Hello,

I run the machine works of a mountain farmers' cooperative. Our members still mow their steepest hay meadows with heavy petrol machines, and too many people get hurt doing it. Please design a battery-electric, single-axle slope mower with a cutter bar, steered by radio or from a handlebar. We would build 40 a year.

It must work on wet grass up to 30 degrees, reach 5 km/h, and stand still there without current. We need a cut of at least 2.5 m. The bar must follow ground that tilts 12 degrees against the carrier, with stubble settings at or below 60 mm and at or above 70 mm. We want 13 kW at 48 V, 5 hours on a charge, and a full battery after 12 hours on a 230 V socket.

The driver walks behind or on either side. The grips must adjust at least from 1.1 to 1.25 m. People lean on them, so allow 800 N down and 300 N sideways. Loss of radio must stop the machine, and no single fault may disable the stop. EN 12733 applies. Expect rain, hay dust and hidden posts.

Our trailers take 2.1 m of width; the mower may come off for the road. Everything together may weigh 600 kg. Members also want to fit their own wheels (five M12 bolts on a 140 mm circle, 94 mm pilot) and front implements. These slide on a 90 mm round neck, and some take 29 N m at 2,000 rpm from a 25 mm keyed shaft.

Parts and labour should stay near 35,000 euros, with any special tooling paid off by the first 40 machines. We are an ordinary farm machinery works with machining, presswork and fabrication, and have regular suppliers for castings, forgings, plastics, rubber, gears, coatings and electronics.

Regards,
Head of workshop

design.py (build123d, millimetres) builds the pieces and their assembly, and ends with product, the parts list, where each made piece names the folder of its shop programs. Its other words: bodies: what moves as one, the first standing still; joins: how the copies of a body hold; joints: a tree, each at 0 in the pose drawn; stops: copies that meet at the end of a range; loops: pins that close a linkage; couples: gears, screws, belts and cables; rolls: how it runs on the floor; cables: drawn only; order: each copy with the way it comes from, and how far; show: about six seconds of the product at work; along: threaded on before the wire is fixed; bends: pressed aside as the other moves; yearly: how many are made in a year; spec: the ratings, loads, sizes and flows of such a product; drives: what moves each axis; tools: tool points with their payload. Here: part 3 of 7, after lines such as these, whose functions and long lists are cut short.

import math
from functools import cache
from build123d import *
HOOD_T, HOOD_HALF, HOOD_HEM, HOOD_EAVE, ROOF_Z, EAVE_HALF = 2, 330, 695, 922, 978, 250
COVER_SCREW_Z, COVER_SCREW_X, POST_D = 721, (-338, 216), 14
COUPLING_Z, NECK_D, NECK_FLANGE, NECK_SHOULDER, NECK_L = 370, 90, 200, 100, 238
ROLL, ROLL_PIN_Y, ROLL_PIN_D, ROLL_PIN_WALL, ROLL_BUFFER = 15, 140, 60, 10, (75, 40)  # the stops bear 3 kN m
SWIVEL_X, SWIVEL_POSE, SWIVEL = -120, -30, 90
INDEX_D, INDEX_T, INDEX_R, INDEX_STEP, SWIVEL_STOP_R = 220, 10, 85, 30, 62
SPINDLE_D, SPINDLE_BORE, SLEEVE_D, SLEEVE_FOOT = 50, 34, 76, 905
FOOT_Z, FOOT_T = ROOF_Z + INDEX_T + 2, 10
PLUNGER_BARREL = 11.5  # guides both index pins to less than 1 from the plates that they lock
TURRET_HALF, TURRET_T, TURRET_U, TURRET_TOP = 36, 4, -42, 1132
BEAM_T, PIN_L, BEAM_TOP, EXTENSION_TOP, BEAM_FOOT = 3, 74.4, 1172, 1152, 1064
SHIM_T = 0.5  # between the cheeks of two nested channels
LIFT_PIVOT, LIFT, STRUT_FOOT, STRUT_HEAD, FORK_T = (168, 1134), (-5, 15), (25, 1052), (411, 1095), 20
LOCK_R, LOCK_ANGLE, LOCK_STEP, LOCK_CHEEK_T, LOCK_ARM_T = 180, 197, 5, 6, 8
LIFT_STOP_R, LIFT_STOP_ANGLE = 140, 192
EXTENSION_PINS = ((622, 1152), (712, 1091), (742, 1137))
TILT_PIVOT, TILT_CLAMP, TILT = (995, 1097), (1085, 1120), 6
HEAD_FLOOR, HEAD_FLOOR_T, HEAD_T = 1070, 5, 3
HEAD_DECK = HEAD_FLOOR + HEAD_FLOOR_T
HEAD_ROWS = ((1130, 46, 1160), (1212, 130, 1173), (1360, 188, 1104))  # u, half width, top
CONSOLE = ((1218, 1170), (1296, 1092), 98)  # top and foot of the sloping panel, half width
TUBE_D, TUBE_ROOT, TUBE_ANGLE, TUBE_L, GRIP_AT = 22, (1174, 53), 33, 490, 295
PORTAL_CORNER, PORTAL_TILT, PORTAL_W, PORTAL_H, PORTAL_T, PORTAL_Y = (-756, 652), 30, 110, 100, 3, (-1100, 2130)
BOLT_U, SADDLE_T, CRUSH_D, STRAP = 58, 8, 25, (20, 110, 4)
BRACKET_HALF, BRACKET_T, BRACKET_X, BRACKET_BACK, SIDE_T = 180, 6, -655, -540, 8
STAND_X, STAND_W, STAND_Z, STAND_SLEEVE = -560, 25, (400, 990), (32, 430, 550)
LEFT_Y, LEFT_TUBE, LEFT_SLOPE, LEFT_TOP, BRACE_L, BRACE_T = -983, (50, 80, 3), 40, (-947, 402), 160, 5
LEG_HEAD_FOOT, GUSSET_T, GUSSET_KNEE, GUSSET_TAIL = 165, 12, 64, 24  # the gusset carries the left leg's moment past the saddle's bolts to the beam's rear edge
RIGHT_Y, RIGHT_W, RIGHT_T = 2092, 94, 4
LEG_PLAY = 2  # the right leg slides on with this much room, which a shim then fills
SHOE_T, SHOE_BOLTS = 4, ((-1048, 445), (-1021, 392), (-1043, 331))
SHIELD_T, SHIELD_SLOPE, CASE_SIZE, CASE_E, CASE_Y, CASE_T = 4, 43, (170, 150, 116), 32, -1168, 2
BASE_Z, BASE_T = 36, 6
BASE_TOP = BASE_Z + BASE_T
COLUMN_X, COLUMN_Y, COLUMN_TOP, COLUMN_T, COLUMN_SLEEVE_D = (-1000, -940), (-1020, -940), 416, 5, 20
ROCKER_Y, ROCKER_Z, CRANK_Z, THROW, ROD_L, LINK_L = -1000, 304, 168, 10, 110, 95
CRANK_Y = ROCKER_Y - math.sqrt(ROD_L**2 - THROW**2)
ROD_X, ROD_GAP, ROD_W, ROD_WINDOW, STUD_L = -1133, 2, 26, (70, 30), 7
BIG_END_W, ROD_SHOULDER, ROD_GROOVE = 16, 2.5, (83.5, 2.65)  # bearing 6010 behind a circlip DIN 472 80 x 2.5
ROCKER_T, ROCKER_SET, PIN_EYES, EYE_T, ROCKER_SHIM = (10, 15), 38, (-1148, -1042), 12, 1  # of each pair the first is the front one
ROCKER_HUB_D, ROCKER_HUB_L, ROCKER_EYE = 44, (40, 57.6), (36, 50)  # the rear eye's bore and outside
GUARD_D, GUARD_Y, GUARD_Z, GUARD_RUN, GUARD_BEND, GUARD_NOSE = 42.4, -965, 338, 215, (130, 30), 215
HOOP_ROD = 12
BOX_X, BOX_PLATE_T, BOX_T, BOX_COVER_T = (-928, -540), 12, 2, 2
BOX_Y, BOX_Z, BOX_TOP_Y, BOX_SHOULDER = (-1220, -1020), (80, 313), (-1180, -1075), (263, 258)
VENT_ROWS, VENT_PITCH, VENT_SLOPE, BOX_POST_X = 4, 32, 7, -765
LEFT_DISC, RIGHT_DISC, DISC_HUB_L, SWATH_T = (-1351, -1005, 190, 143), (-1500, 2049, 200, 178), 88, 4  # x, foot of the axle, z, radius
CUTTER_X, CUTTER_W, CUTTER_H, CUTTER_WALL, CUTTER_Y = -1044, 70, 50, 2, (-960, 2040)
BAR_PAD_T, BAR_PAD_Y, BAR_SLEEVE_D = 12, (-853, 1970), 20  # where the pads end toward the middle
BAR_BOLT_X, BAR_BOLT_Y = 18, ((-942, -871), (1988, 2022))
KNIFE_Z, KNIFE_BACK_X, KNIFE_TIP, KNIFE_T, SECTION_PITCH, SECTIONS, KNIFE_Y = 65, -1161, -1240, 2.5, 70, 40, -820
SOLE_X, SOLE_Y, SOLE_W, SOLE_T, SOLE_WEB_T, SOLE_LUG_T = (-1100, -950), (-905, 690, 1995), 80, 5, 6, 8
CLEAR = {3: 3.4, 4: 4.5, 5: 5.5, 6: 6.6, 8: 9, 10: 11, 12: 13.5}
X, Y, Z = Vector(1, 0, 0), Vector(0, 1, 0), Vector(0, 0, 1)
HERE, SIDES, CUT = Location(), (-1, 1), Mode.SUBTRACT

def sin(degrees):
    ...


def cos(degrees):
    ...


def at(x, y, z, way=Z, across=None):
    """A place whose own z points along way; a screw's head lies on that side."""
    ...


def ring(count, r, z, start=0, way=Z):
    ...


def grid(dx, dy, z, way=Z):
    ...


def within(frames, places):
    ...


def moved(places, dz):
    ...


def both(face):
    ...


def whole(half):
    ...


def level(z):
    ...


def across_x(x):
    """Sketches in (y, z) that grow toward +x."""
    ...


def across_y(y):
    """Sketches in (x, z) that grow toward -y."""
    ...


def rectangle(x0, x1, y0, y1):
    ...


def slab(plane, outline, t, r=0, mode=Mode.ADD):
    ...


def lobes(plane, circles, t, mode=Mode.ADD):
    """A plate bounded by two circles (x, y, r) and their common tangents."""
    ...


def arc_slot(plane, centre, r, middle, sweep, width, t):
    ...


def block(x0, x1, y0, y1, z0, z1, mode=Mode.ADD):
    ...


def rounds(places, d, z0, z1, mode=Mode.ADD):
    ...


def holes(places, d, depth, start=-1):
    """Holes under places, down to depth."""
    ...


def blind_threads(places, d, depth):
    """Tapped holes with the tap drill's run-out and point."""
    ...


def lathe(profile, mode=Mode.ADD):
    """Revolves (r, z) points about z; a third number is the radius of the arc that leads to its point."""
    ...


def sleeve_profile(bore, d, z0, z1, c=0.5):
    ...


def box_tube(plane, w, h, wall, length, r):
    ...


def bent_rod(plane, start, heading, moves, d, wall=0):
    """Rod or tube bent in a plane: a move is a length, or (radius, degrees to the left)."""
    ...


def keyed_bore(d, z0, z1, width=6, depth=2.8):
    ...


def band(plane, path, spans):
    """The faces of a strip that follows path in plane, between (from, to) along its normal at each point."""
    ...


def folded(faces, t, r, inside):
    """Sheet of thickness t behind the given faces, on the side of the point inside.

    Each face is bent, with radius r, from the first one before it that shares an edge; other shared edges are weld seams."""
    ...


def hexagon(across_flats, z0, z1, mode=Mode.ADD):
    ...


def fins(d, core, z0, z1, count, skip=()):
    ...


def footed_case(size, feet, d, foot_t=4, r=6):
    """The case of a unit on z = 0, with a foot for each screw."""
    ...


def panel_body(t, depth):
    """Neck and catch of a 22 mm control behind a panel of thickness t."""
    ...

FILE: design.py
# ======== Handlebar: swivelling turret, beam balanced by a gas spring and locked by an index bolt, extension and tilting head

AXIS = Pos(SWIVEL_X, 0, 0)
HANDLE = AXIS * Rot(0, 0, SWIVEL_POSE)
FOOT_TOP, BEAM_HALF = FOOT_Z + FOOT_T, PIN_L / 2 + BEAM_T
EXTENSION_HALF = BEAM_HALF + SHIM_T + BEAM_T
SPINDLE_NUT_Z, SPINDLE_THREAD = SLEEVE_FOOT - 2.2, 45  # the nut is tight on a shoulder that leaves the bushes 0.2 of end play
STRUT_L = math.dist(STRUT_FOOT, STRUT_HEAD)
STRUT = HANDLE * at(STRUT_HEAD[0], 0, STRUT_HEAD[1], (STRUT_FOOT[0] - STRUT_HEAD[0], 0, STRUT_FOOT[1] - STRUT_HEAD[1]), Z)
STRUT_UNIT = "gas spring 10/28 with eyes, 1500 N"
PLUNGER = at(-INDEX_R, 0, FOOT_TOP)
PLUNGER_UNIT = "short indexing bolt for plates, M16x1.5 with a barrel of 11.5, 10 mm pin 6.5 proud, 8 mm stroke, sprung, with lock-out"
TUBES = [at(TUBE_ROOT[0], s * TUBE_ROOT[1], HEAD_DECK + TUBE_D / 2, (cos(TUBE_ANGLE), s * sin(TUBE_ANGLE), 0), Z) for s in SIDES]
SHELL_SCREWS = [at(u, s * v, HEAD_FLOOR, -Z) for u, v in ((1212, 110), (1334, 130)) for s in SIDES]
GRIP_WAYS = [at(1318, s * 90, HEAD_FLOOR, -Z) for s in SIDES]
JUNCTION, JUNCTION_FEET = at(1266, 0, HEAD_DECK), [at(0, s * 38, 3) for s in SIDES]
SPINDLE_LEADS = ((-6, 10), (7, 7))  # place across the spindle, and diameter
GRIP_SCREW = at(0, 22, 28, Y)  # through the collar and the tube
PANEL_UP = Vector(CONSOLE[0][0] - CONSOLE[1][0], 0, CONSOLE[0][1] - CONSOLE[1][1]).normalized()
PANEL = at((CONSOLE[0][0] + CONSOLE[1][0]) / 2, 0, (CONSOLE[0][1] + CONSOLE[1][1]) / 2, Y.cross(PANEL_UP), Y)
DISPLAY, STOP_BUTTON = PANEL * Pos(-30, 0, 0), PANEL * Pos(64, 0, 0)


def through(points, half, sides=SIDES):
    """Screw places on the outer faces of the handlebar's cheeks, for (u, z) points."""
    return [at(u, s * half, z, Y * s) for u, z in points for s in sides]


def about_pivot(r, angle):
    return LIFT_PIVOT[0] + r * cos(angle), LIFT_PIVOT[1] + r * sin(angle)


LOCK_FACE = BEAM_HALF + LOCK_ARM_T
LIFT_PLUNGER, LIFT_STOP = through([about_pivot(LOCK_R, LOCK_ANGLE), about_pivot(LIFT_STOP_R, LIFT_STOP_ANGLE)], LOCK_FACE, [1])


def strut_travel(lift):
    arm = Vector(STRUT_HEAD[0] - LIFT_PIVOT[0], STRUT_HEAD[1] - LIFT_PIVOT[1]).rotate(Axis.Z, lift)
    return (Vector(*LIFT_PIVOT) + arm - Vector(*STRUT_FOOT)).length - STRUT_L


def channel(web, cheek, half, t, inside):
    """A folded channel across the handlebar: web is the edge of the (u, z) outline cheek along which it is bent."""
    folded([whole([(u, half, z) for u, z in web]), *both([(u, half, z) for u, z in cheek])], t, t, inside)


@cache
def make_index_plate():
    with BuildPart() as plate:
        lathe(rectangle(SLEEVE_D / 2 + 0.2, INDEX_D / 2, 0, INDEX_T))
        stations = range(180 - SWIVEL, 181 + SWIVEL, INDEX_STEP)
        holes([at(INDEX_R * cos(a), INDEX_R * sin(a), INDEX_T) for a in stations], 10.2, INDEX_T)
        arc_slot(level(0), (0, 0), SWIVEL_STOP_R, 0, SWIVEL - 0.2, 12.5, INDEX_T)
    return plate.part


@cache
def make_swivel_sleeve():
    r, top = SLEEVE_D / 2, ROOF_Z + INDEX_T
    with BuildPart() as sleeve:
        lathe(sleeve_profile(56, SLEEVE_D, SLEEVE_FOOT, top, 0.8))
        lathe([(r - 4, top), (r, top), (r, top - 4)], CUT)  # weld chamfer, dressed flush
    return sleeve.part


@cache
def make_spindle():
    r, thread, bore, seat, foot = SPINDLE_D / 2 - 0.03, SPINDLE_THREAD / 2, SPINDLE_BORE / 2, SPINDLE_NUT_Z, SPINDLE_NUT_Z - 14
    with BuildPart() as spindle:
        lathe([(bore + 1, foot), (thread - 1, foot), (thread, foot + 1), (thread, seat - 3), (thread - 1.2, seat - 3), (thread - 1.2, seat), (r - 0.5, seat), (r, seat + 0.5),
               (r, FOOT_TOP - 1), (r - 1, FOOT_TOP), (bore + 1, FOOT_TOP), (bore, FOOT_TOP - 1), (bore, foot + 1)])
    return spindle.part


@cache
def make_spindle_grommet():
    """Keeps the rain out of the spindle; drawn as it sits"""
    r = SPINDLE_BORE / 2 + 0.04
    with BuildPart() as grommet:
        lathe([(0, -12), (r - 1, -12), (r, -11), (r, 0), (r + 4, 0), (r + 4, 3), (0, 3)])
        for v, d in SPINDLE_LEADS:
            holes([at(0, v, 3)], d, 15)
    return grommet.part


@cache
def make_turret_foot():
    with BuildPart() as foot:
        lobes(level(FOOT_Z), [(12, 0, 66), (-INDEX_R, 0, 22)], FOOT_T)
        holes([at(0, 0, FOOT_TOP)], SPINDLE_D + 0.3, FOOT_T)
        holes([PLUNGER], 16, FOOT_T)
        holes([at(SWIVEL_STOP_R, 0, FOOT_TOP)], 12, FOOT_T)
    return foot.part


TURRET_CHEEK = [(TURRET_U, FOOT_TOP), (TURRET_U, TURRET_TOP - 8), (TURRET_U + 10, TURRET_TOP), (130, 1148), (138, 1163), (146, 1163), (156, 1149), (198, 1150), (206, 1140), (206, 1080),
                (190, 1066), (74, 1056), (46, 1030), (46, FOOT_TOP)]


@cache
def make_turret_cheek():
    with BuildPart() as cheek:
        slab(across_y(TURRET_T - TURRET_HALF), TURRET_CHEEK, TURRET_T)
        holes(through([LIFT_PIVOT], TURRET_HALF, [-1]), 18, TURRET_T)
        holes(through([STRUT_FOOT], TURRET_HALF, [-1]), 10.2, TURRET_T)
    return cheek.part


@cache
def make_lock_cheek():
    """The right one, with a hole for each height, and a slot whose ends stop the handlebar while the bolt is drawn."""
    stations = [about_pivot(LOCK_R, LOCK_ANGLE + lift) for lift in range(LIFT[0], LIFT[1] + 1, LOCK_STEP)]
    with BuildPart() as cheek:
        slab(across_y(TURRET_HALF), TURRET_CHEEK, LOCK_CHEEK_T)
        holes(through([LIFT_PIVOT], TURRET_HALF, [1]), 18, LOCK_CHEEK_T)
        holes(through([STRUT_FOOT], TURRET_HALF, [1]), 10, LOCK_CHEEK_T)
        holes(through(stations, TURRET_HALF, [1]), 10.1, LOCK_CHEEK_T)
        arc_slot(across_y(TURRET_HALF), LIFT_PIVOT, LIFT_STOP_R, LIFT_STOP_ANGLE + sum(LIFT) / 2, (LIFT[1] - LIFT[0]) / 2 - 0.08, 12.5, LOCK_CHEEK_T)
    return cheek.part


@cache
def make_lock_arm():
    """Welded all round to the beam's right cheek"""
    (u, z), (u0, z0) = about_pivot(LOCK_R, LOCK_ANGLE), LIFT_PIVOT
    with BuildPart() as arm:
        slab(across_y(LOCK_FACE), [(u - 24, z - 14), (u - 14, z + 26), (u0 - 20, z0 + 30), (u0 + 190, z0 + 30), (u0 + 190, z0 + 5), (u0, z0 - 58), (u + 2, z - 24)], LOCK_ARM_T, 8)
        holes(through([LIFT_PIVOT], LOCK_FACE, [1]), CLEAR[10], LOCK_ARM_T)
        holes([LIFT_PLUNGER], 16, LOCK_ARM_T)
        holes([LIFT_STOP], 12, LOCK_ARM_T)
    return arm.part


@cache
def make_turret_cap():
    with BuildPart() as cap:
        folded(band(across_y(0), [(TURRET_U, FOOT_TOP), (TURRET_U, TURRET_TOP - 1), (112, 1146)], (LOCK_CHEEK_T - TURRET_HALF, TURRET_HALF - TURRET_T)), BEAM_T, 12, (0, 0, 1050))
    return cap.part


BEAM_WEB = [(152, BEAM_TOP), (758, BEAM_TOP)]
BEAM_CHEEK = [*BEAM_WEB, (758, BEAM_TOP - 10), (768, EXTENSION_TOP - 8), (768, BEAM_FOOT), (440, BEAM_FOOT), (420, BEAM_FOOT - 8), (380, BEAM_FOOT - 8), (366, BEAM_FOOT + 4),
              (128, BEAM_FOOT + 8), (120, 1146), (152, BEAM_TOP - 10)]


def beam_holes(side):
    holes(through([LIFT_PIVOT, *EXTENSION_PINS], BEAM_HALF, [side]), CLEAR[10], BEAM_T)
    holes(through([STRUT_HEAD], BEAM_HALF, [side]), 10.2, BEAM_T)


@cache
def make_handlebar_beam():
    """Web and left cheek; the channel is too deep for the press brake, so its right cheek is welded on"""
    with BuildPart() as beam:
        folded([*band(across_y(0), BEAM_WEB, (BEAM_HALF, BEAM_T - BEAM_HALF)), [(u, -BEAM_HALF, z) for u, z in BEAM_CHEEK]], BEAM_T, BEAM_T, (400, 0, 1100))
        beam_holes(-1)
    return beam.part


@cache
def make_beam_cheek():
    with BuildPart() as cheek:
        slab(across_y(BEAM_HALF), BEAM_CHEEK, BEAM_T)
        beam_holes(1)
    return cheek.part


@cache
def make_handlebar_extension():
    web, (u, z) = [(772, EXTENSION_TOP), (1110, EXTENSION_TOP)], EXTENSION_PINS[0]
    cheek = [*web, (1110, 1088), (1000, BEAM_FOOT + 10), (988, BEAM_FOOT - 4), (700, BEAM_FOOT), (u - 20, z + 2), (u - 12, z + 15), (u + 16, z + 15), (740, EXTENSION_TOP + 2), (762, EXTENSION_TOP - 10), (772, EXTENSION_TOP - 10)]
    reach = Vector(*TILT_CLAMP) - Vector(*TILT_PIVOT)
    with BuildPart() as extension:
        channel(web, cheek, EXTENSION_HALF, BEAM_T, (900, 0, 1100))
        holes(through(EXTENSION_PINS, EXTENSION_HALF), CLEAR[10], BEAM_T)
        holes(through([TILT_PIVOT], EXTENSION_HALF), 10.3, BEAM_T)
        arc_slot(across_y(EXTENSION_HALF), TILT_PIVOT, reach.length, math.degrees(math.atan2(reach.Y, reach.X)), TILT - 0.1, 10.4, 2 * EXTENSION_HALF)
    return extension.part


@cache
def make_cross_pin():
    with BuildPart() as pin:
        lathe(sleeve_profile(0, 15.95, 0, PIN_L))
        blind_threads([at(0, 0, 0, -Z), at(0, 0, PIN_L)], 10, 18)
    return pin.part


@cache
def make_head_channel():
    foot = HEAD_DECK
    web = [(972, foot), (1200, foot)]
    cheek = [*web, (1200, 1100), (1140, 1132), (1060, 1132), (972, 1116)]
    with BuildPart() as head:
        channel(web, cheek, BEAM_HALF, BEAM_T, (1000, 0, 1100))
        holes(through([TILT_PIVOT, TILT_CLAMP], BEAM_HALF), CLEAR[10], BEAM_T)
    return head.part


@cache
def make_head_floor():
    half = [(u, v) for u, v, _ in HEAD_ROWS]
    with BuildPart() as floor:
        slab(level(HEAD_FLOOR), half + [(u, -v) for u, v in reversed(half)], HEAD_FLOOR_T)
        holes(SHELL_SCREWS, 5, HEAD_FLOOR_T)
        holes(GRIP_WAYS, 26, HEAD_FLOOR_T)
        holes(within([JUNCTION], JUNCTION_FEET), 4, 10)
    return floor.part


@cache
def make_grip_tube():
    with BuildPart() as tube:
        lathe(rectangle(TUBE_D / 2 - 3, TUBE_D / 2, 0, TUBE_L))
        holes([Pos(0, 0, GRIP_AT) * GRIP_SCREW], CLEAR[5], 44)
    return tube.part


def head_body(wall):
    """The faceted head above its floor, or with wall the room inside it."""
    ends = (-1, 0, -wall)
    with BuildPart() as body:
        for (u, half, top), shift, slant in zip(HEAD_ROWS, ends, (1.5, 1.35, 1.1)):
            with BuildSketch(across_x(u + shift * bool(wall))):
                Polygon(*rectangle(wall * slant - half, half - wall * slant, HEAD_DECK - wall, top - 1.1 * wall), align=None)
        loft(ruled=True)
        (u0, z0), (u1, z1), half = CONSOLE
        low = wall * math.sqrt(2)
        slab(across_y(half + wall), [(u0 - 30 - low, z0 + 30), (u1 + wall - low, z1 - wall), (1400, z1 - wall), (1400, z0 + 30)], 2 * (half + wall), mode=CUT)
    return body.part


@cache
def make_head_shell():
    outside, room = head_body(0), head_body(HEAD_T)
    with BuildPart() as shell:
        add(outside)
        add(room, mode=CUT)
        with BuildPart() as bosses:
            rounds(SHELL_SCREWS, 12, -HEAD_FLOOR_T, -100)
            add(head_body(HEAD_T / 2), mode=Mode.INTERSECT)
        holes(SHELL_SCREWS, 3.3, 19)
        for place in TUBES:  # open below, so that the shell drops over the tubes
            slab(Plane(place).offset(150), rectangle(-TUBE_D, TUBE_D / 2 + 0.5, -TUBE_D / 2 - 0.5, TUBE_D / 2 + 0.5), 120, mode=CUT)
        for s in SIDES:
            block(HEAD_ROWS[-1][0] - 18, 1400, *sorted((s * 165, s * 200)), HEAD_FLOOR, HEAD_DECK + TUBE_D + 0.5, CUT)
        slab(Plane(DISPLAY).offset(-HEAD_T - 1), rectangle(-52.3, 52.3, -32.3, 32.3), HEAD_T + 2, mode=CUT)
        holes([STOP_BUTTON], 22.3, HEAD_T + 1)  # 22 mm panel hole, IEC 60947-5-1
    return shell.part


@cache
def make_display():
    with BuildPart() as display:
        block(-52, 52, -32, 32, -18, 0)
        slab(level(0), rectangle(-60, 60, -40, 40), 4, 6)
        block(-48, 48, -27, 27, 3.5, 4, CUT)
        for s in SIDES:  # catches
            slab(across_y(10), [(s * 52, -HEAD_T), (s * 52.9, -HEAD_T), (s * 52, -HEAD_T - 5)], 20)
    return display.part


@cache
def make_stop_button():
    with BuildPart() as button:
        lathe([*panel_body(HEAD_T, 30), (15, 0), (15, 8), (10, 8), (10, 13), (20, 15), (20, 21), (0, 26, -45)])
    return button.part


@cache
def make_junction_block():
    """Parts the grips' leads: the levers' contacts join the stop circuit, the joysticks go to the display."""
    with BuildPart() as junction:
        footed_case((28, 60, 14), JUNCTION_FEET, 4, 3, 3)
    return junction.part


@cache
def make_grip():
    bore, end = TUBE_D / 2 + 0.05, TUBE_L - GRIP_AT
    with BuildPart() as grip:
        lathe([(bore, 0), (20, 0), (34, 16, -18), (34, 40), (24, 52, -14), (16, 54), (18, 120, -700), (16, end, -700), (bore, end)])
        rounds([at(30, 0, 28, X)], 10, 0, 12)
        rounds([at(42, 0, 28, X)], 18, 0, 5)
        slab(across_y(7), [(-28, 20), (-52, 24), (-52, 44), (-34, 70), (-30, 160), (-25, 160), (-27, 66), (-36, 46), (-28, 44)], 14, 2)
        rounds([GRIP_SCREW], 9.5, 0, 14, CUT)
        holes([GRIP_SCREW], CLEAR[5], 22)
        holes([GRIP_SCREW], 5, 44)
    return grip.part


@cache
def make_bar_end():
    with BuildPart() as plug:
        lathe([(0, -18), (7, -18), (7.9, -16), (7.9, 0), (15, 0), (15, 12), (12, 16), (0, 16)])
    return plug.part


def strut_fork(left, right):
    """Bears the gas spring's eye from cheek to cheek, so that its bolt works in shear"""
    low, high, slot = 0.1 - left, right - 0.1, 6.3
    with BuildPart() as fork:
        slab(level(-FORK_T / 2), [(-14, low), (38, low), (38, high), (-14, high), (-14, slot), (13, slot), (13, -slot), (-14, -slot)], FORK_T, 1.5)
        rounds([at(0, 0, 0, Y)], 10.2, low, high, CUT)
    return fork.part


@cache
def make_strut_fork():
    return strut_fork(PIN_L / 2, PIN_L / 2)


@cache
def make_strut_foot_fork():
    return strut_fork(TURRET_HALF - LOCK_CHEEK_T, TURRET_HALF - TURRET_T)


STRUT_PISTON = 110  # where the piston stands in the tube


@cache
def make_gas_spring_tube():
    low, high = STRUT_PISTON - 25, STRUT_PISTON + 12 + 25  # 50 of stroke, of which the handlebar uses the middle 20
    with BuildPart() as tube:
        lathe([(0, 16), (12.5, 16), (14, 18), (14, 198), (12, 200), (5.05, 200), (5.05, high), (12, high), (12, low), (0, low)])
        lobes(across_y(6), [(0, 0, 11), (0, 14, 8)], 12)
        rounds([at(0, 0, 0, Y)], 10.1, -7, 7, CUT)
    return tube.part


@cache
def make_gas_spring_rod():
    with BuildPart() as rod:
        rounds([HERE], 23.9, STRUT_PISTON, STRUT_PISTON + 12)
        rounds([HERE], 10, STRUT_PISTON, STRUT_L - 12)
        lobes(across_y(6), [(0, STRUT_L, 11), (0, STRUT_L - 24, 8)], 12)
        rounds([at(0, 0, STRUT_L, Y)], 10.1, -7, 7, CUT)
    return rod.part


@cache
def make_plunger_body():
    with BuildPart() as body:
        rounds([HERE], 16, -PLUNGER_BARREL, 0)
        hexagon(19, 0, 20)
        lathe([(0, -PLUNGER_BARREL), (5.05, -PLUNGER_BARREL), (5.05, 1), (6.6, 1), (6.6, 13), (3.05, 13), (3.05, 20), (0, 20)], CUT)
    return body.part


@cache
def make_plunger_pin():
    tip = -FOOT_T - 8
    with BuildPart() as pin:
        lathe([(0, tip), (4.2, tip), (5, tip + 0.8), (5, 1), (6.5, 1), (6.5, 5), (3, 5), (3, 20), (9, 20), (9, 30), (15, 35), (15, 40), (0, 44, -40)])
    return pin.part


# ======== Portal: an aluminium beam that rocks on the coupling neck and carries the cutter bar by its ends

PORTAL = at(PORTAL_CORNER[0], 0, PORTAL_CORNER[1], (-sin(PORTAL_TILT), 0, cos(PORTAL_TILT)), (cos(PORTAL_TILT), 0, sin(PORTAL_TILT)))
SADDLE_FOOT, TOP_PLATE_T, BOLT_SPREAD = PORTAL_H + SADDLE_T, 4, 25
BOLT_YS = (LEFT_Y - BOLT_SPREAD, LEFT_Y + BOLT_SPREAD, -135, 135, RIGHT_Y - BOLT_SPREAD + 3, RIGHT_Y + BOLT_SPREAD - 3)
PORTAL_BOLTS = [PORTAL * at(BOLT_U, y, TOP_PLATE_T) for y in BOLT_YS]
FACE_BOLTS = [PORTAL * at(-BRACKET_T - STRAP[2], s * 160, -78, -X, Y) for s in SIDES]
PORTAL_WASHERS = [place * at(0, 0, -TOP_PLATE_T - SADDLE_FOOT, -Z) for place in PORTAL_BOLTS]
FACE_NUTS, FACE_SLEEVE_D = [place * at(0, 0, -STRAP[2] - BRACKET_T - PORTAL_W, -Z) for place in FACE_BOLTS], 16
CABLE_HOLE = PORTAL * at(87, 215, 0)
CAP_HOLES = ((84, 26), (84, 54), (84, 80))
LEAD_WAYS = [PORTAL * at(PORTAL_W, y, -70, X) for y in (-225, -265)]
ROLL_PINS = [at(BRACKET_X + BRACKET_T, s * ROLL_PIN_Y, COUPLING_Z, X) for s in SIDES]  # each is welded to both plates of the bracket
ROLL_HUB, ROLL_HUB_BORE = (NECK_SHOULDER + 3.2, NECK_L - 3.2), 100
STAND = at(STAND_X, BRACKET_HALF + STAND_SLEEVE[0] / 2, 0)
STAND_PIN = at(STAND_X, BRACKET_HALF + STAND_SLEEVE[0], 490, Y)
RIGHT_IN = RIGHT_Y - RIGHT_W / 2
SHOE_Y = RIGHT_IN + RIGHT_T
SHOE_PLACES = [at(x, RIGHT_IN, z, -Y) for x, z in SHOE_BOLTS]
LEG_BOLTS = [at(COLUMN_X[0], y, z, -X) for y, z in ((LEFT_Y, 392), (-960, 262))]
HEAD_PLATE_T, FOOT_PLATE_Z = 8, (245, 420)
BAR_SEAT = (CUTTER_X - CUTTER_W / 2 - 5, CUTTER_X + CUTTER_W / 2 + 4)


def on_portal(u, t):
    """(x, z) of the point u behind the beam's front face and t under its top."""
    point = (PORTAL * Pos(u, 0, -t)).position
    return point.X, point.Z


BRACKET_KNEE = (BRACKET_X - on_portal(-BRACKET_T, 0)[0]) / sin(PORTAL_TILT)


def bar_bolts(k, z):
    """At the left or the right end of the cutter bar."""
    return [at(CUTTER_X + s * BAR_BOLT_X, y, z) for y in BAR_BOLT_Y[k] for s in SIDES]


@cache
def make_portal_beam():
    with BuildPart() as beam:
        box_tube(Plane(PORTAL * at(PORTAL_W / 2, PORTAL_Y[0], -PORTAL_H / 2, Y, X)), PORTAL_W, PORTAL_H, PORTAL_T, PORTAL_Y[1] - PORTAL_Y[0], 0)
        holes(PORTAL_BOLTS, CLEAR[12], TOP_PLATE_T + PORTAL_H)
        holes(moved(PORTAL_BOLTS, -TOP_PLATE_T), CRUSH_D + 0.5, PORTAL_T + 1)
        holes(FACE_NUTS, CLEAR[10], PORTAL_W)
        holes(FACE_NUTS, FACE_SLEEVE_D + 0.5, PORTAL_T + 1)
        holes([CABLE_HOLE], 34, PORTAL_T + 1)
        holes(LEAD_WAYS, 20, PORTAL_T + 1)
    return beam.part


@cache
def make_beam_cap():
    w, h = PORTAL_W / 2, PORTAL_H / 2
    with BuildPart() as cap:
        slab(level(0), rectangle(-w, w, -h, h), 4, 2)
        box_tube(level(-18), PORTAL_W - 2 * PORTAL_T - 0.3, PORTAL_H - 2 * PORTAL_T - 0.3, 2.5, 18, 3)
        holes([at(u - w, h - t, 4) for u, t in CAP_HOLES], 16, 4)
    return cap.part


@cache
def make_bracket_plate():
    foot, half = COUPLING_Z - 80, BRACKET_HALF
    (x0, z0), (x1, z1) = on_portal(-BRACKET_T, -TOP_PLATE_T), on_portal(-BRACKET_T, BRACKET_KNEE)
    upper = whole([(x0, half, z0), (x1, half, z1)])
    lower = whole([(x1, half, z1), (x1, half, foot + 40), (x1, half - 80, foot)])
    with BuildPart() as plate:
        folded([upper, lower], BRACKET_T, 8, (0, 0, 600))
        holes([at(BRACKET_X, 0, COUPLING_Z, -X)], 120.4, BRACKET_T)
        holes(FACE_BOLTS, CLEAR[10], STRAP[2] + BRACKET_T)
        holes([PORTAL * at(-BRACKET_T, y, -t, -X) for y, t in ((40, 130), (-15, 165), (110, 160))], 14, BRACKET_T)  # spare fixing holes
    return plate.part


@cache
def make_bracket_strap():
    w, length, t = STRAP
    with BuildPart() as strap:
        slab(level(-t), rectangle(-w / 2, w / 2, 80 - length, 80), t, 3)
        holes([HERE], CLEAR[10], t)
    return strap.part


@cache
def make_bracket_top():
    with BuildPart() as top:
        slab(level(0), rectangle(0.5, PORTAL_W, -BRACKET_HALF, BRACKET_HALF), TOP_PLATE_T, 3)
        holes([at(BOLT_U, y, TOP_PLATE_T) for y in BOLT_YS[2:4]], CLEAR[12], TOP_PLATE_T)
    return top.part


def saddle(ys, half, front=0, play=0):
    with BuildPart() as plate:
        slab(level(-SADDLE_FOOT), rectangle(front, PORTAL_W, sum(ys) / 2 - half, sum(ys) / 2 + half), SADDLE_T - play)
        holes([at(BOLT_U, y, -PORTAL_H) for y in ys], CLEAR[12], SADDLE_T)
    return plate.part


@cache
def make_bracket_saddle():
    return saddle(BOLT_YS[2:4], BRACKET_HALF)


@cache
def make_bracket_side():
    front, back, foot = BRACKET_X + BRACKET_T, BRACKET_BACK - SIDE_T, COUPLING_Z - 40
    knee = on_portal(0, (front - PORTAL_CORNER[0]) / sin(PORTAL_TILT))
    with BuildPart() as side:
        slab(across_y(0), [on_portal(0, SADDLE_FOOT), on_portal(PORTAL_W, SADDLE_FOOT), (back, 560), (back, foot), (front, foot), knee], SIDE_T)
        holes([at(STAND_X, 0, STAND_PIN.position.Z, Y)], 8.2, SIDE_T)
        holes([at(-608, 0, z, Y) for z in (400, 520)], 44, SIDE_T)
    return side.part


@cache
def make_bracket_back():
    foot = COUPLING_Z - 80
    half = [(BRACKET_HALF, 560), (BRACKET_HALF, foot + 30), (BRACKET_HALF - 40, foot)]
    with BuildPart() as back:
        slab(across_x(BRACKET_BACK - SIDE_T), half + [(-y, z) for y, z in reversed(half)], SIDE_T)
        holes([at(BRACKET_BACK, 0, COUPLING_Z, X)], 120.4, SIDE_T)
        rounds(ROLL_PINS, ROLL_PIN_D + 0.2, 0, BRACKET_BACK - BRACKET_X, CUT)
        slab(across_x(BRACKET_BACK - SIDE_T), rectangle(-120, 120, 460, 525), SIDE_T, 20, CUT)
    return back.part


@cache
def make_roll_hub(stock=0):
    """Bored to size after welding."""
    (z0, z1), r = ROLL_HUB, ROLL_HUB_BORE / 2
    with BuildPart() as hub:
        lathe([(59, z0), (60, z0 + 1), (60, z1 - 1), (59, z1), (r + 1, z1), (r - stock, z1 - 1 - stock), (r - stock, z0 + 1 + stock), (r + 1, z0)])
    return hub.part


@cache
def make_stand_sleeve():
    w, z0, z1 = STAND_SLEEVE
    with BuildPart() as sleeve:
        box_tube(level(z0), w, w, 3, z1 - z0, 0)
        holes([at(0, w / 2, STAND_PIN.position.Z, Y)], CLEAR[8], w)
    return sleeve.part


@cache
def make_parking_stand():
    with BuildPart() as stand:
        box_tube(level(STAND_Z[0]), STAND_W, STAND_W, 2, STAND_Z[1] - STAND_Z[0], 0)
        holes([at(0, STAND_W / 2, STAND_PIN.position.Z + dz, Y) for dz in (0, STAND_Z[0])], CLEAR[8], STAND_W)
    return stand.part


@cache
def make_stand_pin():
    grip = STAND_SLEEVE[0] + SIDE_T
    with BuildPart() as pin:
        lathe([(0, -grip - 8), (3, -grip - 8), (3.95, -grip - 6), (4.3, -grip - 2), (3.95, -grip - 0.2), (3.95, 0), (8, 0), (5, 8), (11, 12), (11, 16), (0, 16)])
    return pin.part


# ---- Right leg and shoe

LEG_NOSE, LEG_HEEL = on_portal(-380, -RIGHT_T), [on_portal(0, SADDLE_FOOT + 4), on_portal(PORTAL_W, SADDLE_FOOT + 4)]


@cache
def make_right_leg():
    web = band(across_y(0), [LEG_NOSE, on_portal(PORTAL_W, -RIGHT_T)], (-RIGHT_IN, RIGHT_T - RIGHT_W - RIGHT_IN))
    cheek = [on_portal(-1, -RIGHT_T), LEG_NOSE, (-1076, 295), (-987, 313), (-927, 449), *LEG_HEEL, on_portal(PORTAL_W, PORTAL_H + LEG_PLAY + 1), on_portal(-1, PORTAL_H + LEG_PLAY + 1)]
    with BuildPart() as leg:
        folded([*web, [(x, RIGHT_IN, z) for x, z in cheek]], RIGHT_T, RIGHT_T, (-800, RIGHT_Y, 500))
        holes(PORTAL_BOLTS[4:], CLEAR[12], RIGHT_T)
        holes(SHOE_PLACES, CLEAR[12], RIGHT_T)
    return leg.part


@cache
def make_right_leg_cheek():
    with BuildPart() as cheek:
        slab(across_y(RIGHT_IN + RIGHT_W), [on_portal(PORTAL_W, -RIGHT_T), LEG_NOSE, on_portal(-380, 40), on_portal(-250, 80), *LEG_HEEL], RIGHT_T)
    return cheek.part


@cache
def make_right_saddle():
    return saddle(BOLT_YS[4:], RIGHT_W / 2 - RIGHT_T, -20, LEG_PLAY)


@cache
def make_leg_shim():
    """Peeled until it just slides in between beam and saddle, from behind."""
    half = RIGHT_W / 2 - RIGHT_T - 3
    with BuildPart() as shim:
        block(PORTAL_W - 100, PORTAL_W, RIGHT_Y - half, RIGHT_Y + half, -PORTAL_H - LEG_PLAY, -PORTAL_H)
        holes([at(BOLT_U, y, -PORTAL_H) for y in BOLT_YS[4:]], CLEAR[12], LEG_PLAY)
    return shim.part


def disc_axle_place(disc, way):
    x, y, z, _ = disc
    return at(x, y, z, way)


DISC_AXLES = [disc_axle_place(LEFT_DISC, Y), disc_axle_place(RIGHT_DISC, -Y)]


@cache
def make_right_shoe():
    with BuildPart() as shoe:
        slab(across_y(SHOE_Y + SHOE_T), [(-1002, 485), (-1090, 446), (-1100, 466), (-1400, 368), (-1560, 150), (-1500, 80), (-1400, BASE_TOP), (-1002, BASE_TOP)], SHOE_T)
        holes(SHOE_PLACES, CLEAR[12], RIGHT_T + SHOE_T)
        holes(DISC_AXLES[1:], 20.2, SHOE_T)
    return shoe.part


@cache
def make_right_foot():
    """Ahead of the bar it keeps outside the sole, whose toe rises past it at the lowest cut."""
    (x0, x1), y, clear = BAR_SEAT, BAR_PAD_Y[1] - 5, SOLE_Y[-1] + SOLE_W / 2 + 4
    with BuildPart() as foot:
        slab(level(BASE_Z), [(x1, SHOE_Y + SHOE_T), (x1, y), (x0, y), (x0, clear), (-1200, clear), (-1200, SHOE_Y + SHOE_T)], BASE_T)
    return foot.part


RIGHT_HOOP = (across_y(SHOE_Y + SHOE_T + HOOP_ROD / 2), (-1410, 325), 135, [140, (85, 135), 45, (85, 25), 165], HOOP_ROD)

@cache
def make_right_hoop():
    with BuildPart() as hoop:
        bent_rod(*RIGHT_HOOP)
    return hoop.part


# ---- Left leg, and the shield with the knife motor's inverter under it

SHIELD_BEND = on_portal(-3, -SHIELD_T)
DOWN_SHIELD, UNDER_SHIELD = Vector(-cos(SHIELD_SLOPE), 0, -sin(SHIELD_SLOPE)), Vector(sin(SHIELD_SLOPE), 0, -cos(SHIELD_SLOPE))
CASE = at(*(Vector(SHIELD_BEND[0], CASE_Y, SHIELD_BEND[1]) + DOWN_SHIELD * CASE_E + UNDER_SHIELD * SHIELD_T), -Y, DOWN_SHIELD)
CASE_MIDDLE = CASE * Pos(CASE_SIZE[0] / 2, CASE_SIZE[1] / 2, 0)
LID_SCREWS = grid(CASE_SIZE[0] - 30, CASE_SIZE[1] - 30, 0)
KNIFE_INVERTER_SCREWS, KNIFE_INVERTER_H = grid(80, 60, -CASE_SIZE[2], -Z), 54
CASE_WAYS = [at(-CASE_SIZE[0] / 2, y, -24, -X) for y in (-38, -14, 10)]
CONDUIT_WAY = at(CASE_SIZE[0] / 2, 30, -72, X)
WINDOW, KNIFE_COOLER = (96, 76), (150, 130, 22, 4)  # the cooler's length, width, height and base
SHIELD_SCREW = at(*(Vector(SHIELD_BEND[0], -1001, SHIELD_BEND[1]) + DOWN_SHIELD * 68), -UNDER_SHIELD)
LEG_TOP = Plane((LEFT_TOP[0], LEFT_Y, LEFT_TOP[1]), z_dir=(-sin(LEFT_SLOPE), 0, cos(LEFT_SLOPE)))
SHIELD_POST_L = (LEG_TOP.to_local_coords(SHIELD_SCREW.position).Z - POST_D / 2 * sin(SHIELD_SLOPE - LEFT_SLOPE)) / cos(SHIELD_SLOPE - LEFT_SLOPE) - SHIELD_T


@cache
def make_left_leg():
    w, h, wall = LEFT_TUBE
    way = Vector(cos(LEFT_SLOPE), 0, sin(LEFT_SLOPE))
    top = Vector(LEFT_TOP[0], LEFT_Y, LEFT_TOP[1])
    with BuildPart() as leg:
        box_tube(Plane(top + Y.cross(way) * h / 2 - way * 100, x_dir=Y, z_dir=way), w, h, wall, 500, 0)
        split(bisect_by=across_x(BOX_X[0]))
        split(bisect_by=Plane(PORTAL * at(-HEAD_PLATE_T, 0, 0, -X)))
    return leg.part


@cache
def make_leg_head_plate():
    with BuildPart() as plate:
        slab(across_x(-HEAD_PLATE_T), rectangle(LEFT_Y - 45, LEFT_Y + 45, -LEG_HEAD_FOOT, -50), HEAD_PLATE_T, 8)
    return plate.part


@cache
def make_left_saddle():
    return saddle(BOLT_YS[:2], 45)


@cache
def make_leg_gusset():
    with BuildPart() as gusset:
        slab(across_y(LEFT_Y + GUSSET_T / 2), [(0, -SADDLE_FOOT), (PORTAL_W, -SADDLE_FOOT), (PORTAL_W, -SADDLE_FOOT - GUSSET_TAIL), (GUSSET_KNEE, -LEG_HEAD_FOOT), (0, -LEG_HEAD_FOOT)], GUSSET_T)
    return gusset.part


@cache
def make_leg_foot_plate():
    with BuildPart() as plate:
        slab(across_x(COLUMN_X[1]), rectangle(COLUMN_Y[0] + 2, COLUMN_Y[1], *FOOT_PLATE_Z), BOX_PLATE_T, 4)
        holes(LEG_BOLTS, 12, 80)
    return plate.part


@cache
def make_leg_brace():
    """A rib from the foot plate up the underside of the leg."""
    x, z = BOX_X[0], LEFT_TOP[1] + ((BOX_X[0] - LEFT_TOP[0]) * sin(LEFT_SLOPE) - LEFT_TUBE[1]) / cos(LEFT_SLOPE)
    tip = (x + BRACE_L * cos(LEFT_SLOPE), z + BRACE_L * sin(LEFT_SLOPE))
    with BuildPart() as brace:
        slab(across_y(LEFT_Y - 12), [(x, z), tip, (tip[0] + 12 * sin(LEFT_SLOPE), tip[1] - 12 * cos(LEFT_SLOPE)), (x + 12, FOOT_PLATE_Z[0] + 4), (x, FOOT_PLATE_Z[0] + 4)], BRACE_T)
    return brace.part


@cache
def make_shield():
    root, inner = Vector(SHIELD_BEND[0], 0, SHIELD_BEND[1]), CASE_Y + CASE_SIZE[2]
    flange = [(PORTAL * Pos(u, y, SHIELD_T)).position for u, y in ((62, -900), (96, -1000), (96, -1045), (8, CASE_Y), (-3, CASE_Y), (-3, -965), (8, -958))]
    slope = [root + DOWN_SHIELD * e + Y * y for e, y in ((0, -965), (0, CASE_Y), (CASE_E + CASE_SIZE[0], CASE_Y), (CASE_E + CASE_SIZE[0], inner), (12, -965))]
    with BuildPart() as shield:
        folded([flange, slope], SHIELD_T, SHIELD_T, (-700, -1000, 400))
        holes(PORTAL_BOLTS[:2], CLEAR[12], SHIELD_T)
        holes([SHIELD_SCREW], CLEAR[6], SHIELD_T)
    return shield.part


@cache
def make_inverter_case():
    w, d, z0, z1 = CASE_SIZE[0] / 2, CASE_SIZE[1] / 2, -CASE_SIZE[2], -CASE_T
    ends = [[(s * w, y, z) for y, z in rectangle(-d, d, z0, z1)] for s in SIDES]
    with BuildPart() as case:
        folded([[(x, y, z0) for x, y in rectangle(-w, w, -d, d)], *ends, [(x, d, z) for x, z in rectangle(-w, w, z0, z1)]], CASE_T, CASE_T, (0, 0, -10))
        holes(KNIFE_INVERTER_SCREWS, CLEAR[6], CASE_T)
        holes(CASE_WAYS, 16, CASE_T)
        holes([CONDUIT_WAY], 30, CASE_T)
    return case.part


@cache
def make_case_lid():
    w, d = CASE_SIZE[0] / 2, CASE_SIZE[1] / 2
    with BuildPart() as lid:
        slab(level(-CASE_T), rectangle(-w, w, 0.3 - d, d), CASE_T, 3)
        slab(level(-CASE_T), rectangle(8 - WINDOW[0] / 2, WINDOW[0] / 2 - 8, 8 - WINDOW[1] / 2, WINDOW[1] / 2 - 8), CASE_T, 8, CUT)
        holes(LID_SCREWS, CLEAR[6], CASE_T)
    return lid.part


@cache
def make_case_window():
    with BuildPart() as window:
        slab(level(0), rectangle(-WINDOW[0] / 2, WINDOW[0] / 2, -WINDOW[1] / 2, WINDOW[1] / 2), 2, 16)
    return window.part


@cache
def make_knife_inverter():
    with BuildPart() as inverter:
        slab(level(CASE_T - CASE_SIZE[2]), rectangle(-55, 55, -42, 42), KNIFE_INVERTER_H, 6)
        holes(moved(KNIFE_INVERTER_SCREWS, -CASE_T), 6, 12)
    return inverter.part


@cache
def make_knife_cooler():
    """On the back of the case, against the inverter's base; with the case it gives off 100 W at 30 K."""
    length, w, h, base = KNIFE_COOLER
    with BuildPart() as cooler:
        block(-length / 2, length / 2, -w / 2, w / 2, -CASE_SIZE[2], -CASE_SIZE[2] - base)
        for y in (y for y in range(-60, 61, 10) if abs(y) != 30):
            block(-length / 2, length / 2, y - 1, y + 1, -CASE_SIZE[2], -CASE_SIZE[2] - h)
        holes(moved(KNIFE_INVERTER_SCREWS, base), CLEAR[6], base)
    return cooler.part


# ======== Knife drive: motor, two eccentrics, connecting rods and rockers in a welded frame

CRANK = at(COLUMN_X[1], CRANK_Y, CRANK_Z, -X, Z)
HOUSING_L, HOUSING_FLANGE, SPIGOT_L, KNIFE_MOTOR_L = 70, 12, 8, 180
DISC_L, DISC_BOSS, ECCENTRIC_L = 27, 9, ROD_GAP + ROD_SHOULDER + BIG_END_W
CRANK_MIDDLE = COLUMN_X[1] - ROD_X
CRANK_END, CRANK_COLLAR = CRANK_MIDDLE + ECCENTRIC_L + DISC_L - 9.5, CRANK_MIDDLE - ECCENTRIC_L - DISC_L
CRANK_SCREWS = ring(4, 42, HOUSING_FLANGE, 45)
CRANK_KEYS = ((CRANK_MIDDLE + ECCENTRIC_L / 2, 0), (CRANK_MIDDLE - ECCENTRIC_L / 2, 180))
CRANK_SEATS = [(25, -30, 32, 8, 4, 0), *[(20, z, 20, 6, 3.5, angle) for z, angle in CRANK_KEYS]]
# Of each pair the first is the front one, which drives the upper knife.
THROWS = [CRANK * at(0, 0, CRANK_MIDDLE), CRANK * at(0, 0, CRANK_MIDDLE, -Z, -X)]
BIG_ENDS = [(ROD_X + s * (ROD_GAP + ROD_W), CRANK_Y, CRANK_Z - s * THROW) for s in SIDES]
RODS = [at(*end, -X * s, (0, ROCKER_Y - CRANK_Y, s * THROW)) for end, s in zip(BIG_ENDS, SIDES)]
ROCKER_FACES = [ROD_X + s * (ROD_GAP + ROD_W + STUD_L) for s in SIDES]
STUDS = [at(x, ROCKER_Y, CRANK_Z, -X * s) for x, s in zip(ROCKER_FACES, SIDES)]
ROCKERS = [at(x, ROCKER_Y, ROCKER_Z) for x in (ROCKER_FACES[0] - ROCKER_T[0], ROCKER_FACES[1])]
ROCKER_HUBS = [at(PIN_EYES[0] + ROCKER_SHIM + 1.6 + k * (ROCKER_HUB_L[0] + 3.1), ROCKER_Y, ROCKER_Z, X) for k in range(2)]
ROCKER_SHIMS = [at(x, ROCKER_Y, ROCKER_Z, -X * s) for x, s in zip(PIN_EYES, SIDES)]  # picked to leave the rockers 0.4 of end play
NIPPLES = [at(-ROCKER_HUB_D / 2, 0, length - 20, -X) for length in ROCKER_HUB_L]
BIG_END_SEAT = ROD_W - ROD_SHOULDER - BIG_END_W
PIN_SPAN = (PIN_EYES[0] - EYE_T, PIN_EYES[1] + EYE_T)
ROCKER_PIN = at(PIN_SPAN[0], ROCKER_Y, ROCKER_Z, X)
ROCKER_PIN_D, ROCKER_PIN_L, PIN_STUD, BALL_W = 19.96, PIN_SPAN[1] - PIN_SPAN[0], 28, 14
ROCKER_PIN_ENDS = [ROCKER_PIN * at(0, 0, 0, -Z), ROCKER_PIN * at(0, 0, ROCKER_PIN_L)]
LINK_ENDS = [at(x - s * BALL_W / 2, ROCKER_Y, KNIFE_Z) for x, s in zip(ROCKER_FACES, SIDES)]  # the links push in the plane of the cut
LINK_BALLS = [end * place for end in LINK_ENDS for place in (at(0, 0, 0, X), at(0, LINK_L, 0))]
HEAD_BOLTS = within(LINK_ENDS, [at(0, LINK_L, BALL_W / 2)])
FENDER_Z, FENDER_H, FENDER_T, STAND_T = 127, 30, 6, 8
FENDER_BOLTS = [at(x, LEFT_DISC[1] - STAND_T - FENDER_T, FENDER_Z, -Y) for x in (-1352, -1295)] + [at(COLUMN_X[1] - FENDER_T, -1204, FENDER_Z, -X)]
KNIFE_MOTOR = "permanent-magnet motor 48 V 3 kW, 1200 rpm, 24 N m, hollow shaft, with encoder"
BALL_LINK = "ball link M10, 95 between centres, ends at right angles"
BIG_END_BEARING = "ball bearing 6010-2RS C4, 50 x 80 x 16"
BOX_SECTION = [(BOX_Y[0], BOX_Z[0]), (BOX_Y[0], BOX_SHOULDER[0]), (BOX_TOP_Y[0], BOX_Z[1]), (BOX_TOP_Y[1], BOX_Z[1]), (BOX_Y[1], BOX_SHOULDER[1]), (BOX_Y[1], BOX_Z[0])]
BOX_END = BOX_X[1] - BOX_T
UP_CHAMFER = Vector(0, BOX_TOP_Y[0] - BOX_Y[0], BOX_Z[1] - BOX_SHOULDER[0]).normalized()
CHAMFER = at(sum([BOX_X[0], BOX_END]) / 2, BOX_Y[0], BOX_SHOULDER[0], X.cross(UP_CHAMFER), X)
CHAMFER_SCREWS = [CHAMFER * Pos(s * 168, 19, 0) for s in SIDES]
VENT_SCREWS = [at(BOX_POST_X, BOX_Y[0], 118 + k * VENT_PITCH, -Y) for k in range(VENT_ROWS)]
EDGE_SCREWS = [at(BOX_END - 8, BOX_Y[0], 174 + k * 28, -Y) for k in range(3)]
FAN = at(BOX_END, CRANK_Y, CRANK_Z + 10, -X)
FAN_SCREWS = grid(105, 105, -BOX_T, -Z)  # 120 mm fan
GUARD = (across_y(GUARD_Y), (COLUMN_X[0], GUARD_Z), 180, [GUARD_RUN, GUARD_BEND, GUARD_NOSE], GUARD_D, 3.2)
GUARD_END = at(COLUMN_X[0] - GUARD_RUN - GUARD_BEND[0] * sin(GUARD_BEND[1]) - GUARD_NOSE * cos(GUARD_BEND[1]), GUARD_Y,
               GUARD_Z - GUARD_BEND[0] * (1 - cos(GUARD_BEND[1])) - GUARD_NOSE * sin(GUARD_BEND[1]), (-cos(GUARD_BEND[1]), 0, -sin(GUARD_BEND[1])))
LEFT_HOOP = (across_y(GUARD_Y), (-1376.8, BASE_TOP), 90, [50, (24, 43), 229.8, (75, -175), 114.4], HOOP_ROD)
BOX_WAY, BOX_PLUG = (at(x, CRANK_Y, BOX_Z[1]) for x in (-884, -715))


@cache
def make_drive_base():
    (x0, x1), y, edge = BAR_SEAT, BAR_PAD_Y[0] + 3, COLUMN_Y[1] + 4
    with BuildPart() as base:
        slab(level(BASE_Z), [(BOX_X[0], -1085), (BOX_X[0], edge), (x1, edge), (x1, y), (x0, y), (x0, -950), (-1392, -950), (-1392, -1030), (-1150, -1085)], BASE_T, 6)
    return base.part


COLUMN = at(sum(COLUMN_X) / 2, sum(COLUMN_Y) / 2, 0)
COLUMN_SIZE = (COLUMN_X[1] - COLUMN_X[0], COLUMN_Y[1] - COLUMN_Y[0])


@cache
def make_column():
    with BuildPart() as column:
        box_tube(Plane(COLUMN).offset(BASE_TOP), *COLUMN_SIZE, COLUMN_T, COLUMN_TOP - BASE_TOP, 0)
        holes(LEG_BOLTS, CLEAR[12], COLUMN_SIZE[0])
        holes(LEG_BOLTS, COLUMN_SLEEVE_D + 0.5, COLUMN_T + 1)
    return column.part


@cache
def make_column_cap():
    with BuildPart() as cap:
        slab(level(COLUMN_TOP), rectangle(*COLUMN_X, *COLUMN_Y), 4, 4)
    return cap.part


@cache
def make_column_strip():
    x = sum(COLUMN_X) / 2
    with BuildPart() as strip:
        slab(across_y(COLUMN_Y[0]), rectangle(x - 12, x + 12, 298, 382), 3, 3)
        slab(across_y(COLUMN_Y[0]), rectangle(x - 6, x + 6, 306, 362), 3, 5, CUT)
    return strip.part


@cache
def make_motor_plate():
    with BuildPart() as plate:
        slab(across_x(COLUMN_X[1]), [*BOX_SECTION[:5], (BOX_Y[1], FOOT_PLATE_Z[0] - 2), (-950, FOOT_PLATE_Z[0] - 2), (-950, BASE_TOP), (-1080, BASE_TOP), (-1120, BOX_Z[0])], BOX_PLATE_T)
        holes([CRANK], 70.3, BOX_PLATE_T)
        holes(within([CRANK], moved(CRANK_SCREWS, -HOUSING_FLANGE)), CLEAR[8], BOX_PLATE_T)
        holes(FENDER_BOLTS[2:], 8, FENDER_T + BOX_PLATE_T)
    return plate.part


@cache
def make_guard_tube():
    with BuildPart() as tube:
        bent_rod(*GUARD)
    return tube.part


@cache
def make_pin_eye():
    with BuildPart() as eye:
        lobes(across_x(0), [(ROCKER_Y, ROCKER_Z, 22), (GUARD_Y, GUARD_Z, 30)], EYE_T)
        rounds([at(0, GUARD_Y, GUARD_Z, X)], GUARD_D + 0.4, 0, EYE_T, CUT)
        rounds([at(0, ROCKER_Y, ROCKER_Z, X)], 20, 0, EYE_T, CUT)
    return eye.part


@cache
def make_left_hoop():
    with BuildPart() as hoop:
        bent_rod(*LEFT_HOOP)
    return hoop.part


@cache
def make_disc_stand():
    with BuildPart() as stand:
        with BuildSketch(across_y(LEFT_DISC[1])) as outline:
            Polygon(*rectangle(-1372, -1270, BASE_TOP, 215), align=None)
            fillet(outline.vertices().group_by(Axis.Y)[-1], 24)
        extrude(amount=STAND_T)
        holes(DISC_AXLES[:1], 20.2, STAND_T)
        holes(FENDER_BOLTS[:2], 8, FENDER_T + STAND_T)
    return stand.part


@cache
def make_fender():
    y, x, out = LEFT_DISC[1] - STAND_T - FENDER_T, COLUMN_X[1] - FENDER_T, -1178
    with BuildPart() as fender:
        folded(band(level(FENDER_Z), [(-1385, y), (-1272, y), (-1180, out), (x, out), (x, -1222)], (-FENDER_H / 2, FENDER_H / 2)), FENDER_T, 8, (-1300, 0, FENDER_Z))
        holes(FENDER_BOLTS, CLEAR[8], FENDER_T)
    return fender.part


@cache
def make_guard_plug():
    r = GUARD_D / 2  # its ribs are drawn squeezed, as one skin
    with BuildPart() as plug:
        lathe([(0, 0), (r - 3.16, 0), (r - 3.16, -14), (r - 4.5, -17), (r - 6, -17), (r - 6, -5), (0, -5)])
    return plug.part


@cache
def make_motor_box():
    path = [(BOX_TOP_Y[0] + 1, BOX_Z[1]), *BOX_SECTION[3:], (BOX_Y[0] + BOX_COVER_T, BOX_Z[0])]
    with BuildPart() as box:
        folded(band(across_x(0), path, (BOX_X[0], BOX_END)), BOX_T, BOX_T, (-700, CRANK_Y, CRANK_Z))
        holes([BOX_WAY], 30, BOX_T)
        holes([BOX_PLUG], 20, BOX_T)
    return box.part


@cache
def make_box_end():
    with BuildPart() as end:
        slab(across_x(BOX_END), BOX_SECTION, BOX_T)
        holes(within([FAN], FAN_SCREWS), CLEAR[4], BOX_T)
        for k in range(-3, 4):  # air inlet
            slab(Plane(FAN).offset(-BOX_T), rectangle(-44, 44, 14 * k - 4, 14 * k + 4), BOX_T, 3.5, CUT)
    return end.part


@cache
def make_box_post():
    with BuildPart() as post:
        slab(across_y(BOX_Y[0] + BOX_COVER_T + 6), rectangle(BOX_POST_X - 15, BOX_POST_X + 15, BOX_Z[0] + BOX_T, BOX_SHOULDER[0] - 6), 6)
        holes(VENT_SCREWS, 6, 10)
    return post.part


@cache
def make_box_strip():
    with BuildPart() as strip:
        slab(across_y(BOX_Y[0] + BOX_COVER_T + 6), rectangle(BOX_END - 16, BOX_END, 160, 244), 6)
        holes(EDGE_SCREWS, 6, 10)
    return strip.part


@cache
def make_box_rail():
    half = (BOX_END - BOX_X[0]) / 2
    with BuildPart() as rail:
        slab(Plane(CHAMFER).offset(-BOX_COVER_T - 6), rectangle(-half, half, 5, 35), 6)
        holes(CHAMFER_SCREWS, 6, 10)
    return rail.part


@cache
def make_box_cover():
    top = Vector(0, BOX_TOP_Y[0], BOX_Z[1]) - UP_CHAMFER * 2
    with BuildPart() as cover:
        folded(band(across_x(0), [*BOX_SECTION[:2], (top.Y, top.Z)], (BOX_X[0] + 0.5, BOX_END - 0.5)), BOX_COVER_T, BOX_COVER_T, (-700, CRANK_Y, CRANK_Z))
        holes(VENT_SCREWS + EDGE_SCREWS + CHAMFER_SCREWS, CLEAR[6], BOX_COVER_T)
        with BuildSketch(across_y(BOX_Y[0] + BOX_COVER_T)):
            for x, length, width in ((-850, 120, 5), (-655, 175, 11)):
                with Locations(*[(x, screw.position.Z + (x - BOX_POST_X) * sin(VENT_SLOPE)) for screw in VENT_SCREWS]):
                    SlotOverall(length, width, rotation=VENT_SLOPE)
        extrude(amount=BOX_COVER_T, mode=CUT)
    return cover.part


@cache
def make_fan():
    with BuildPart() as fan:
        slab(level(0), rectangle(-60, 60, -60, 60), 25, 6)
        lathe(rectangle(24, 57, 0, 25), CUT)
        fins(116, 46, 3, 22, 7)
        holes(moved(FAN_SCREWS, -BOX_T), 4, 12)
    return fan.part


@cache
def make_knife_motor():
    face, back = -BOX_PLATE_T, -BOX_PLATE_T - KNIFE_MOTOR_L
    with BuildPart() as motor:
        lathe([(16.05, face), (75, face), (75, face - 24), (62, face - 24), (62, back), (16.05, back), (16.05, back + 16), (40.5, back + 16), (40.5, face - 26), (16.05, face - 26)])
        fins(150, 124, back + 6, face - 24, 24, (0,))
        rounds([at(60, 0, face - 44, X)], 28, 0, 18)  # socket for power and sensor leads
        holes(moved(CRANK_SCREWS, -HOUSING_FLANGE - BOX_PLATE_T), 8, 20)
    return motor.part


CRANK_TAIL, ROTOR_WEB = -68, -76


@cache
def make_knife_rotor():
    face, back = -BOX_PLATE_T, -BOX_PLATE_T - KNIFE_MOTOR_L
    with BuildPart() as rotor:
        lathe([(4.5, ROTOR_WEB), (8, ROTOR_WEB), (8, back), (16, back), (16, back + 16.5), (40, back + 16.5), (40, face - 26.5), (16, face - 26.5), (16, -SPIGOT_L), (4.5, -SPIGOT_L)])
        keyed_bore(25, CRANK_TAIL - 0.5, 0, 8, 3.3)
    return rotor.part
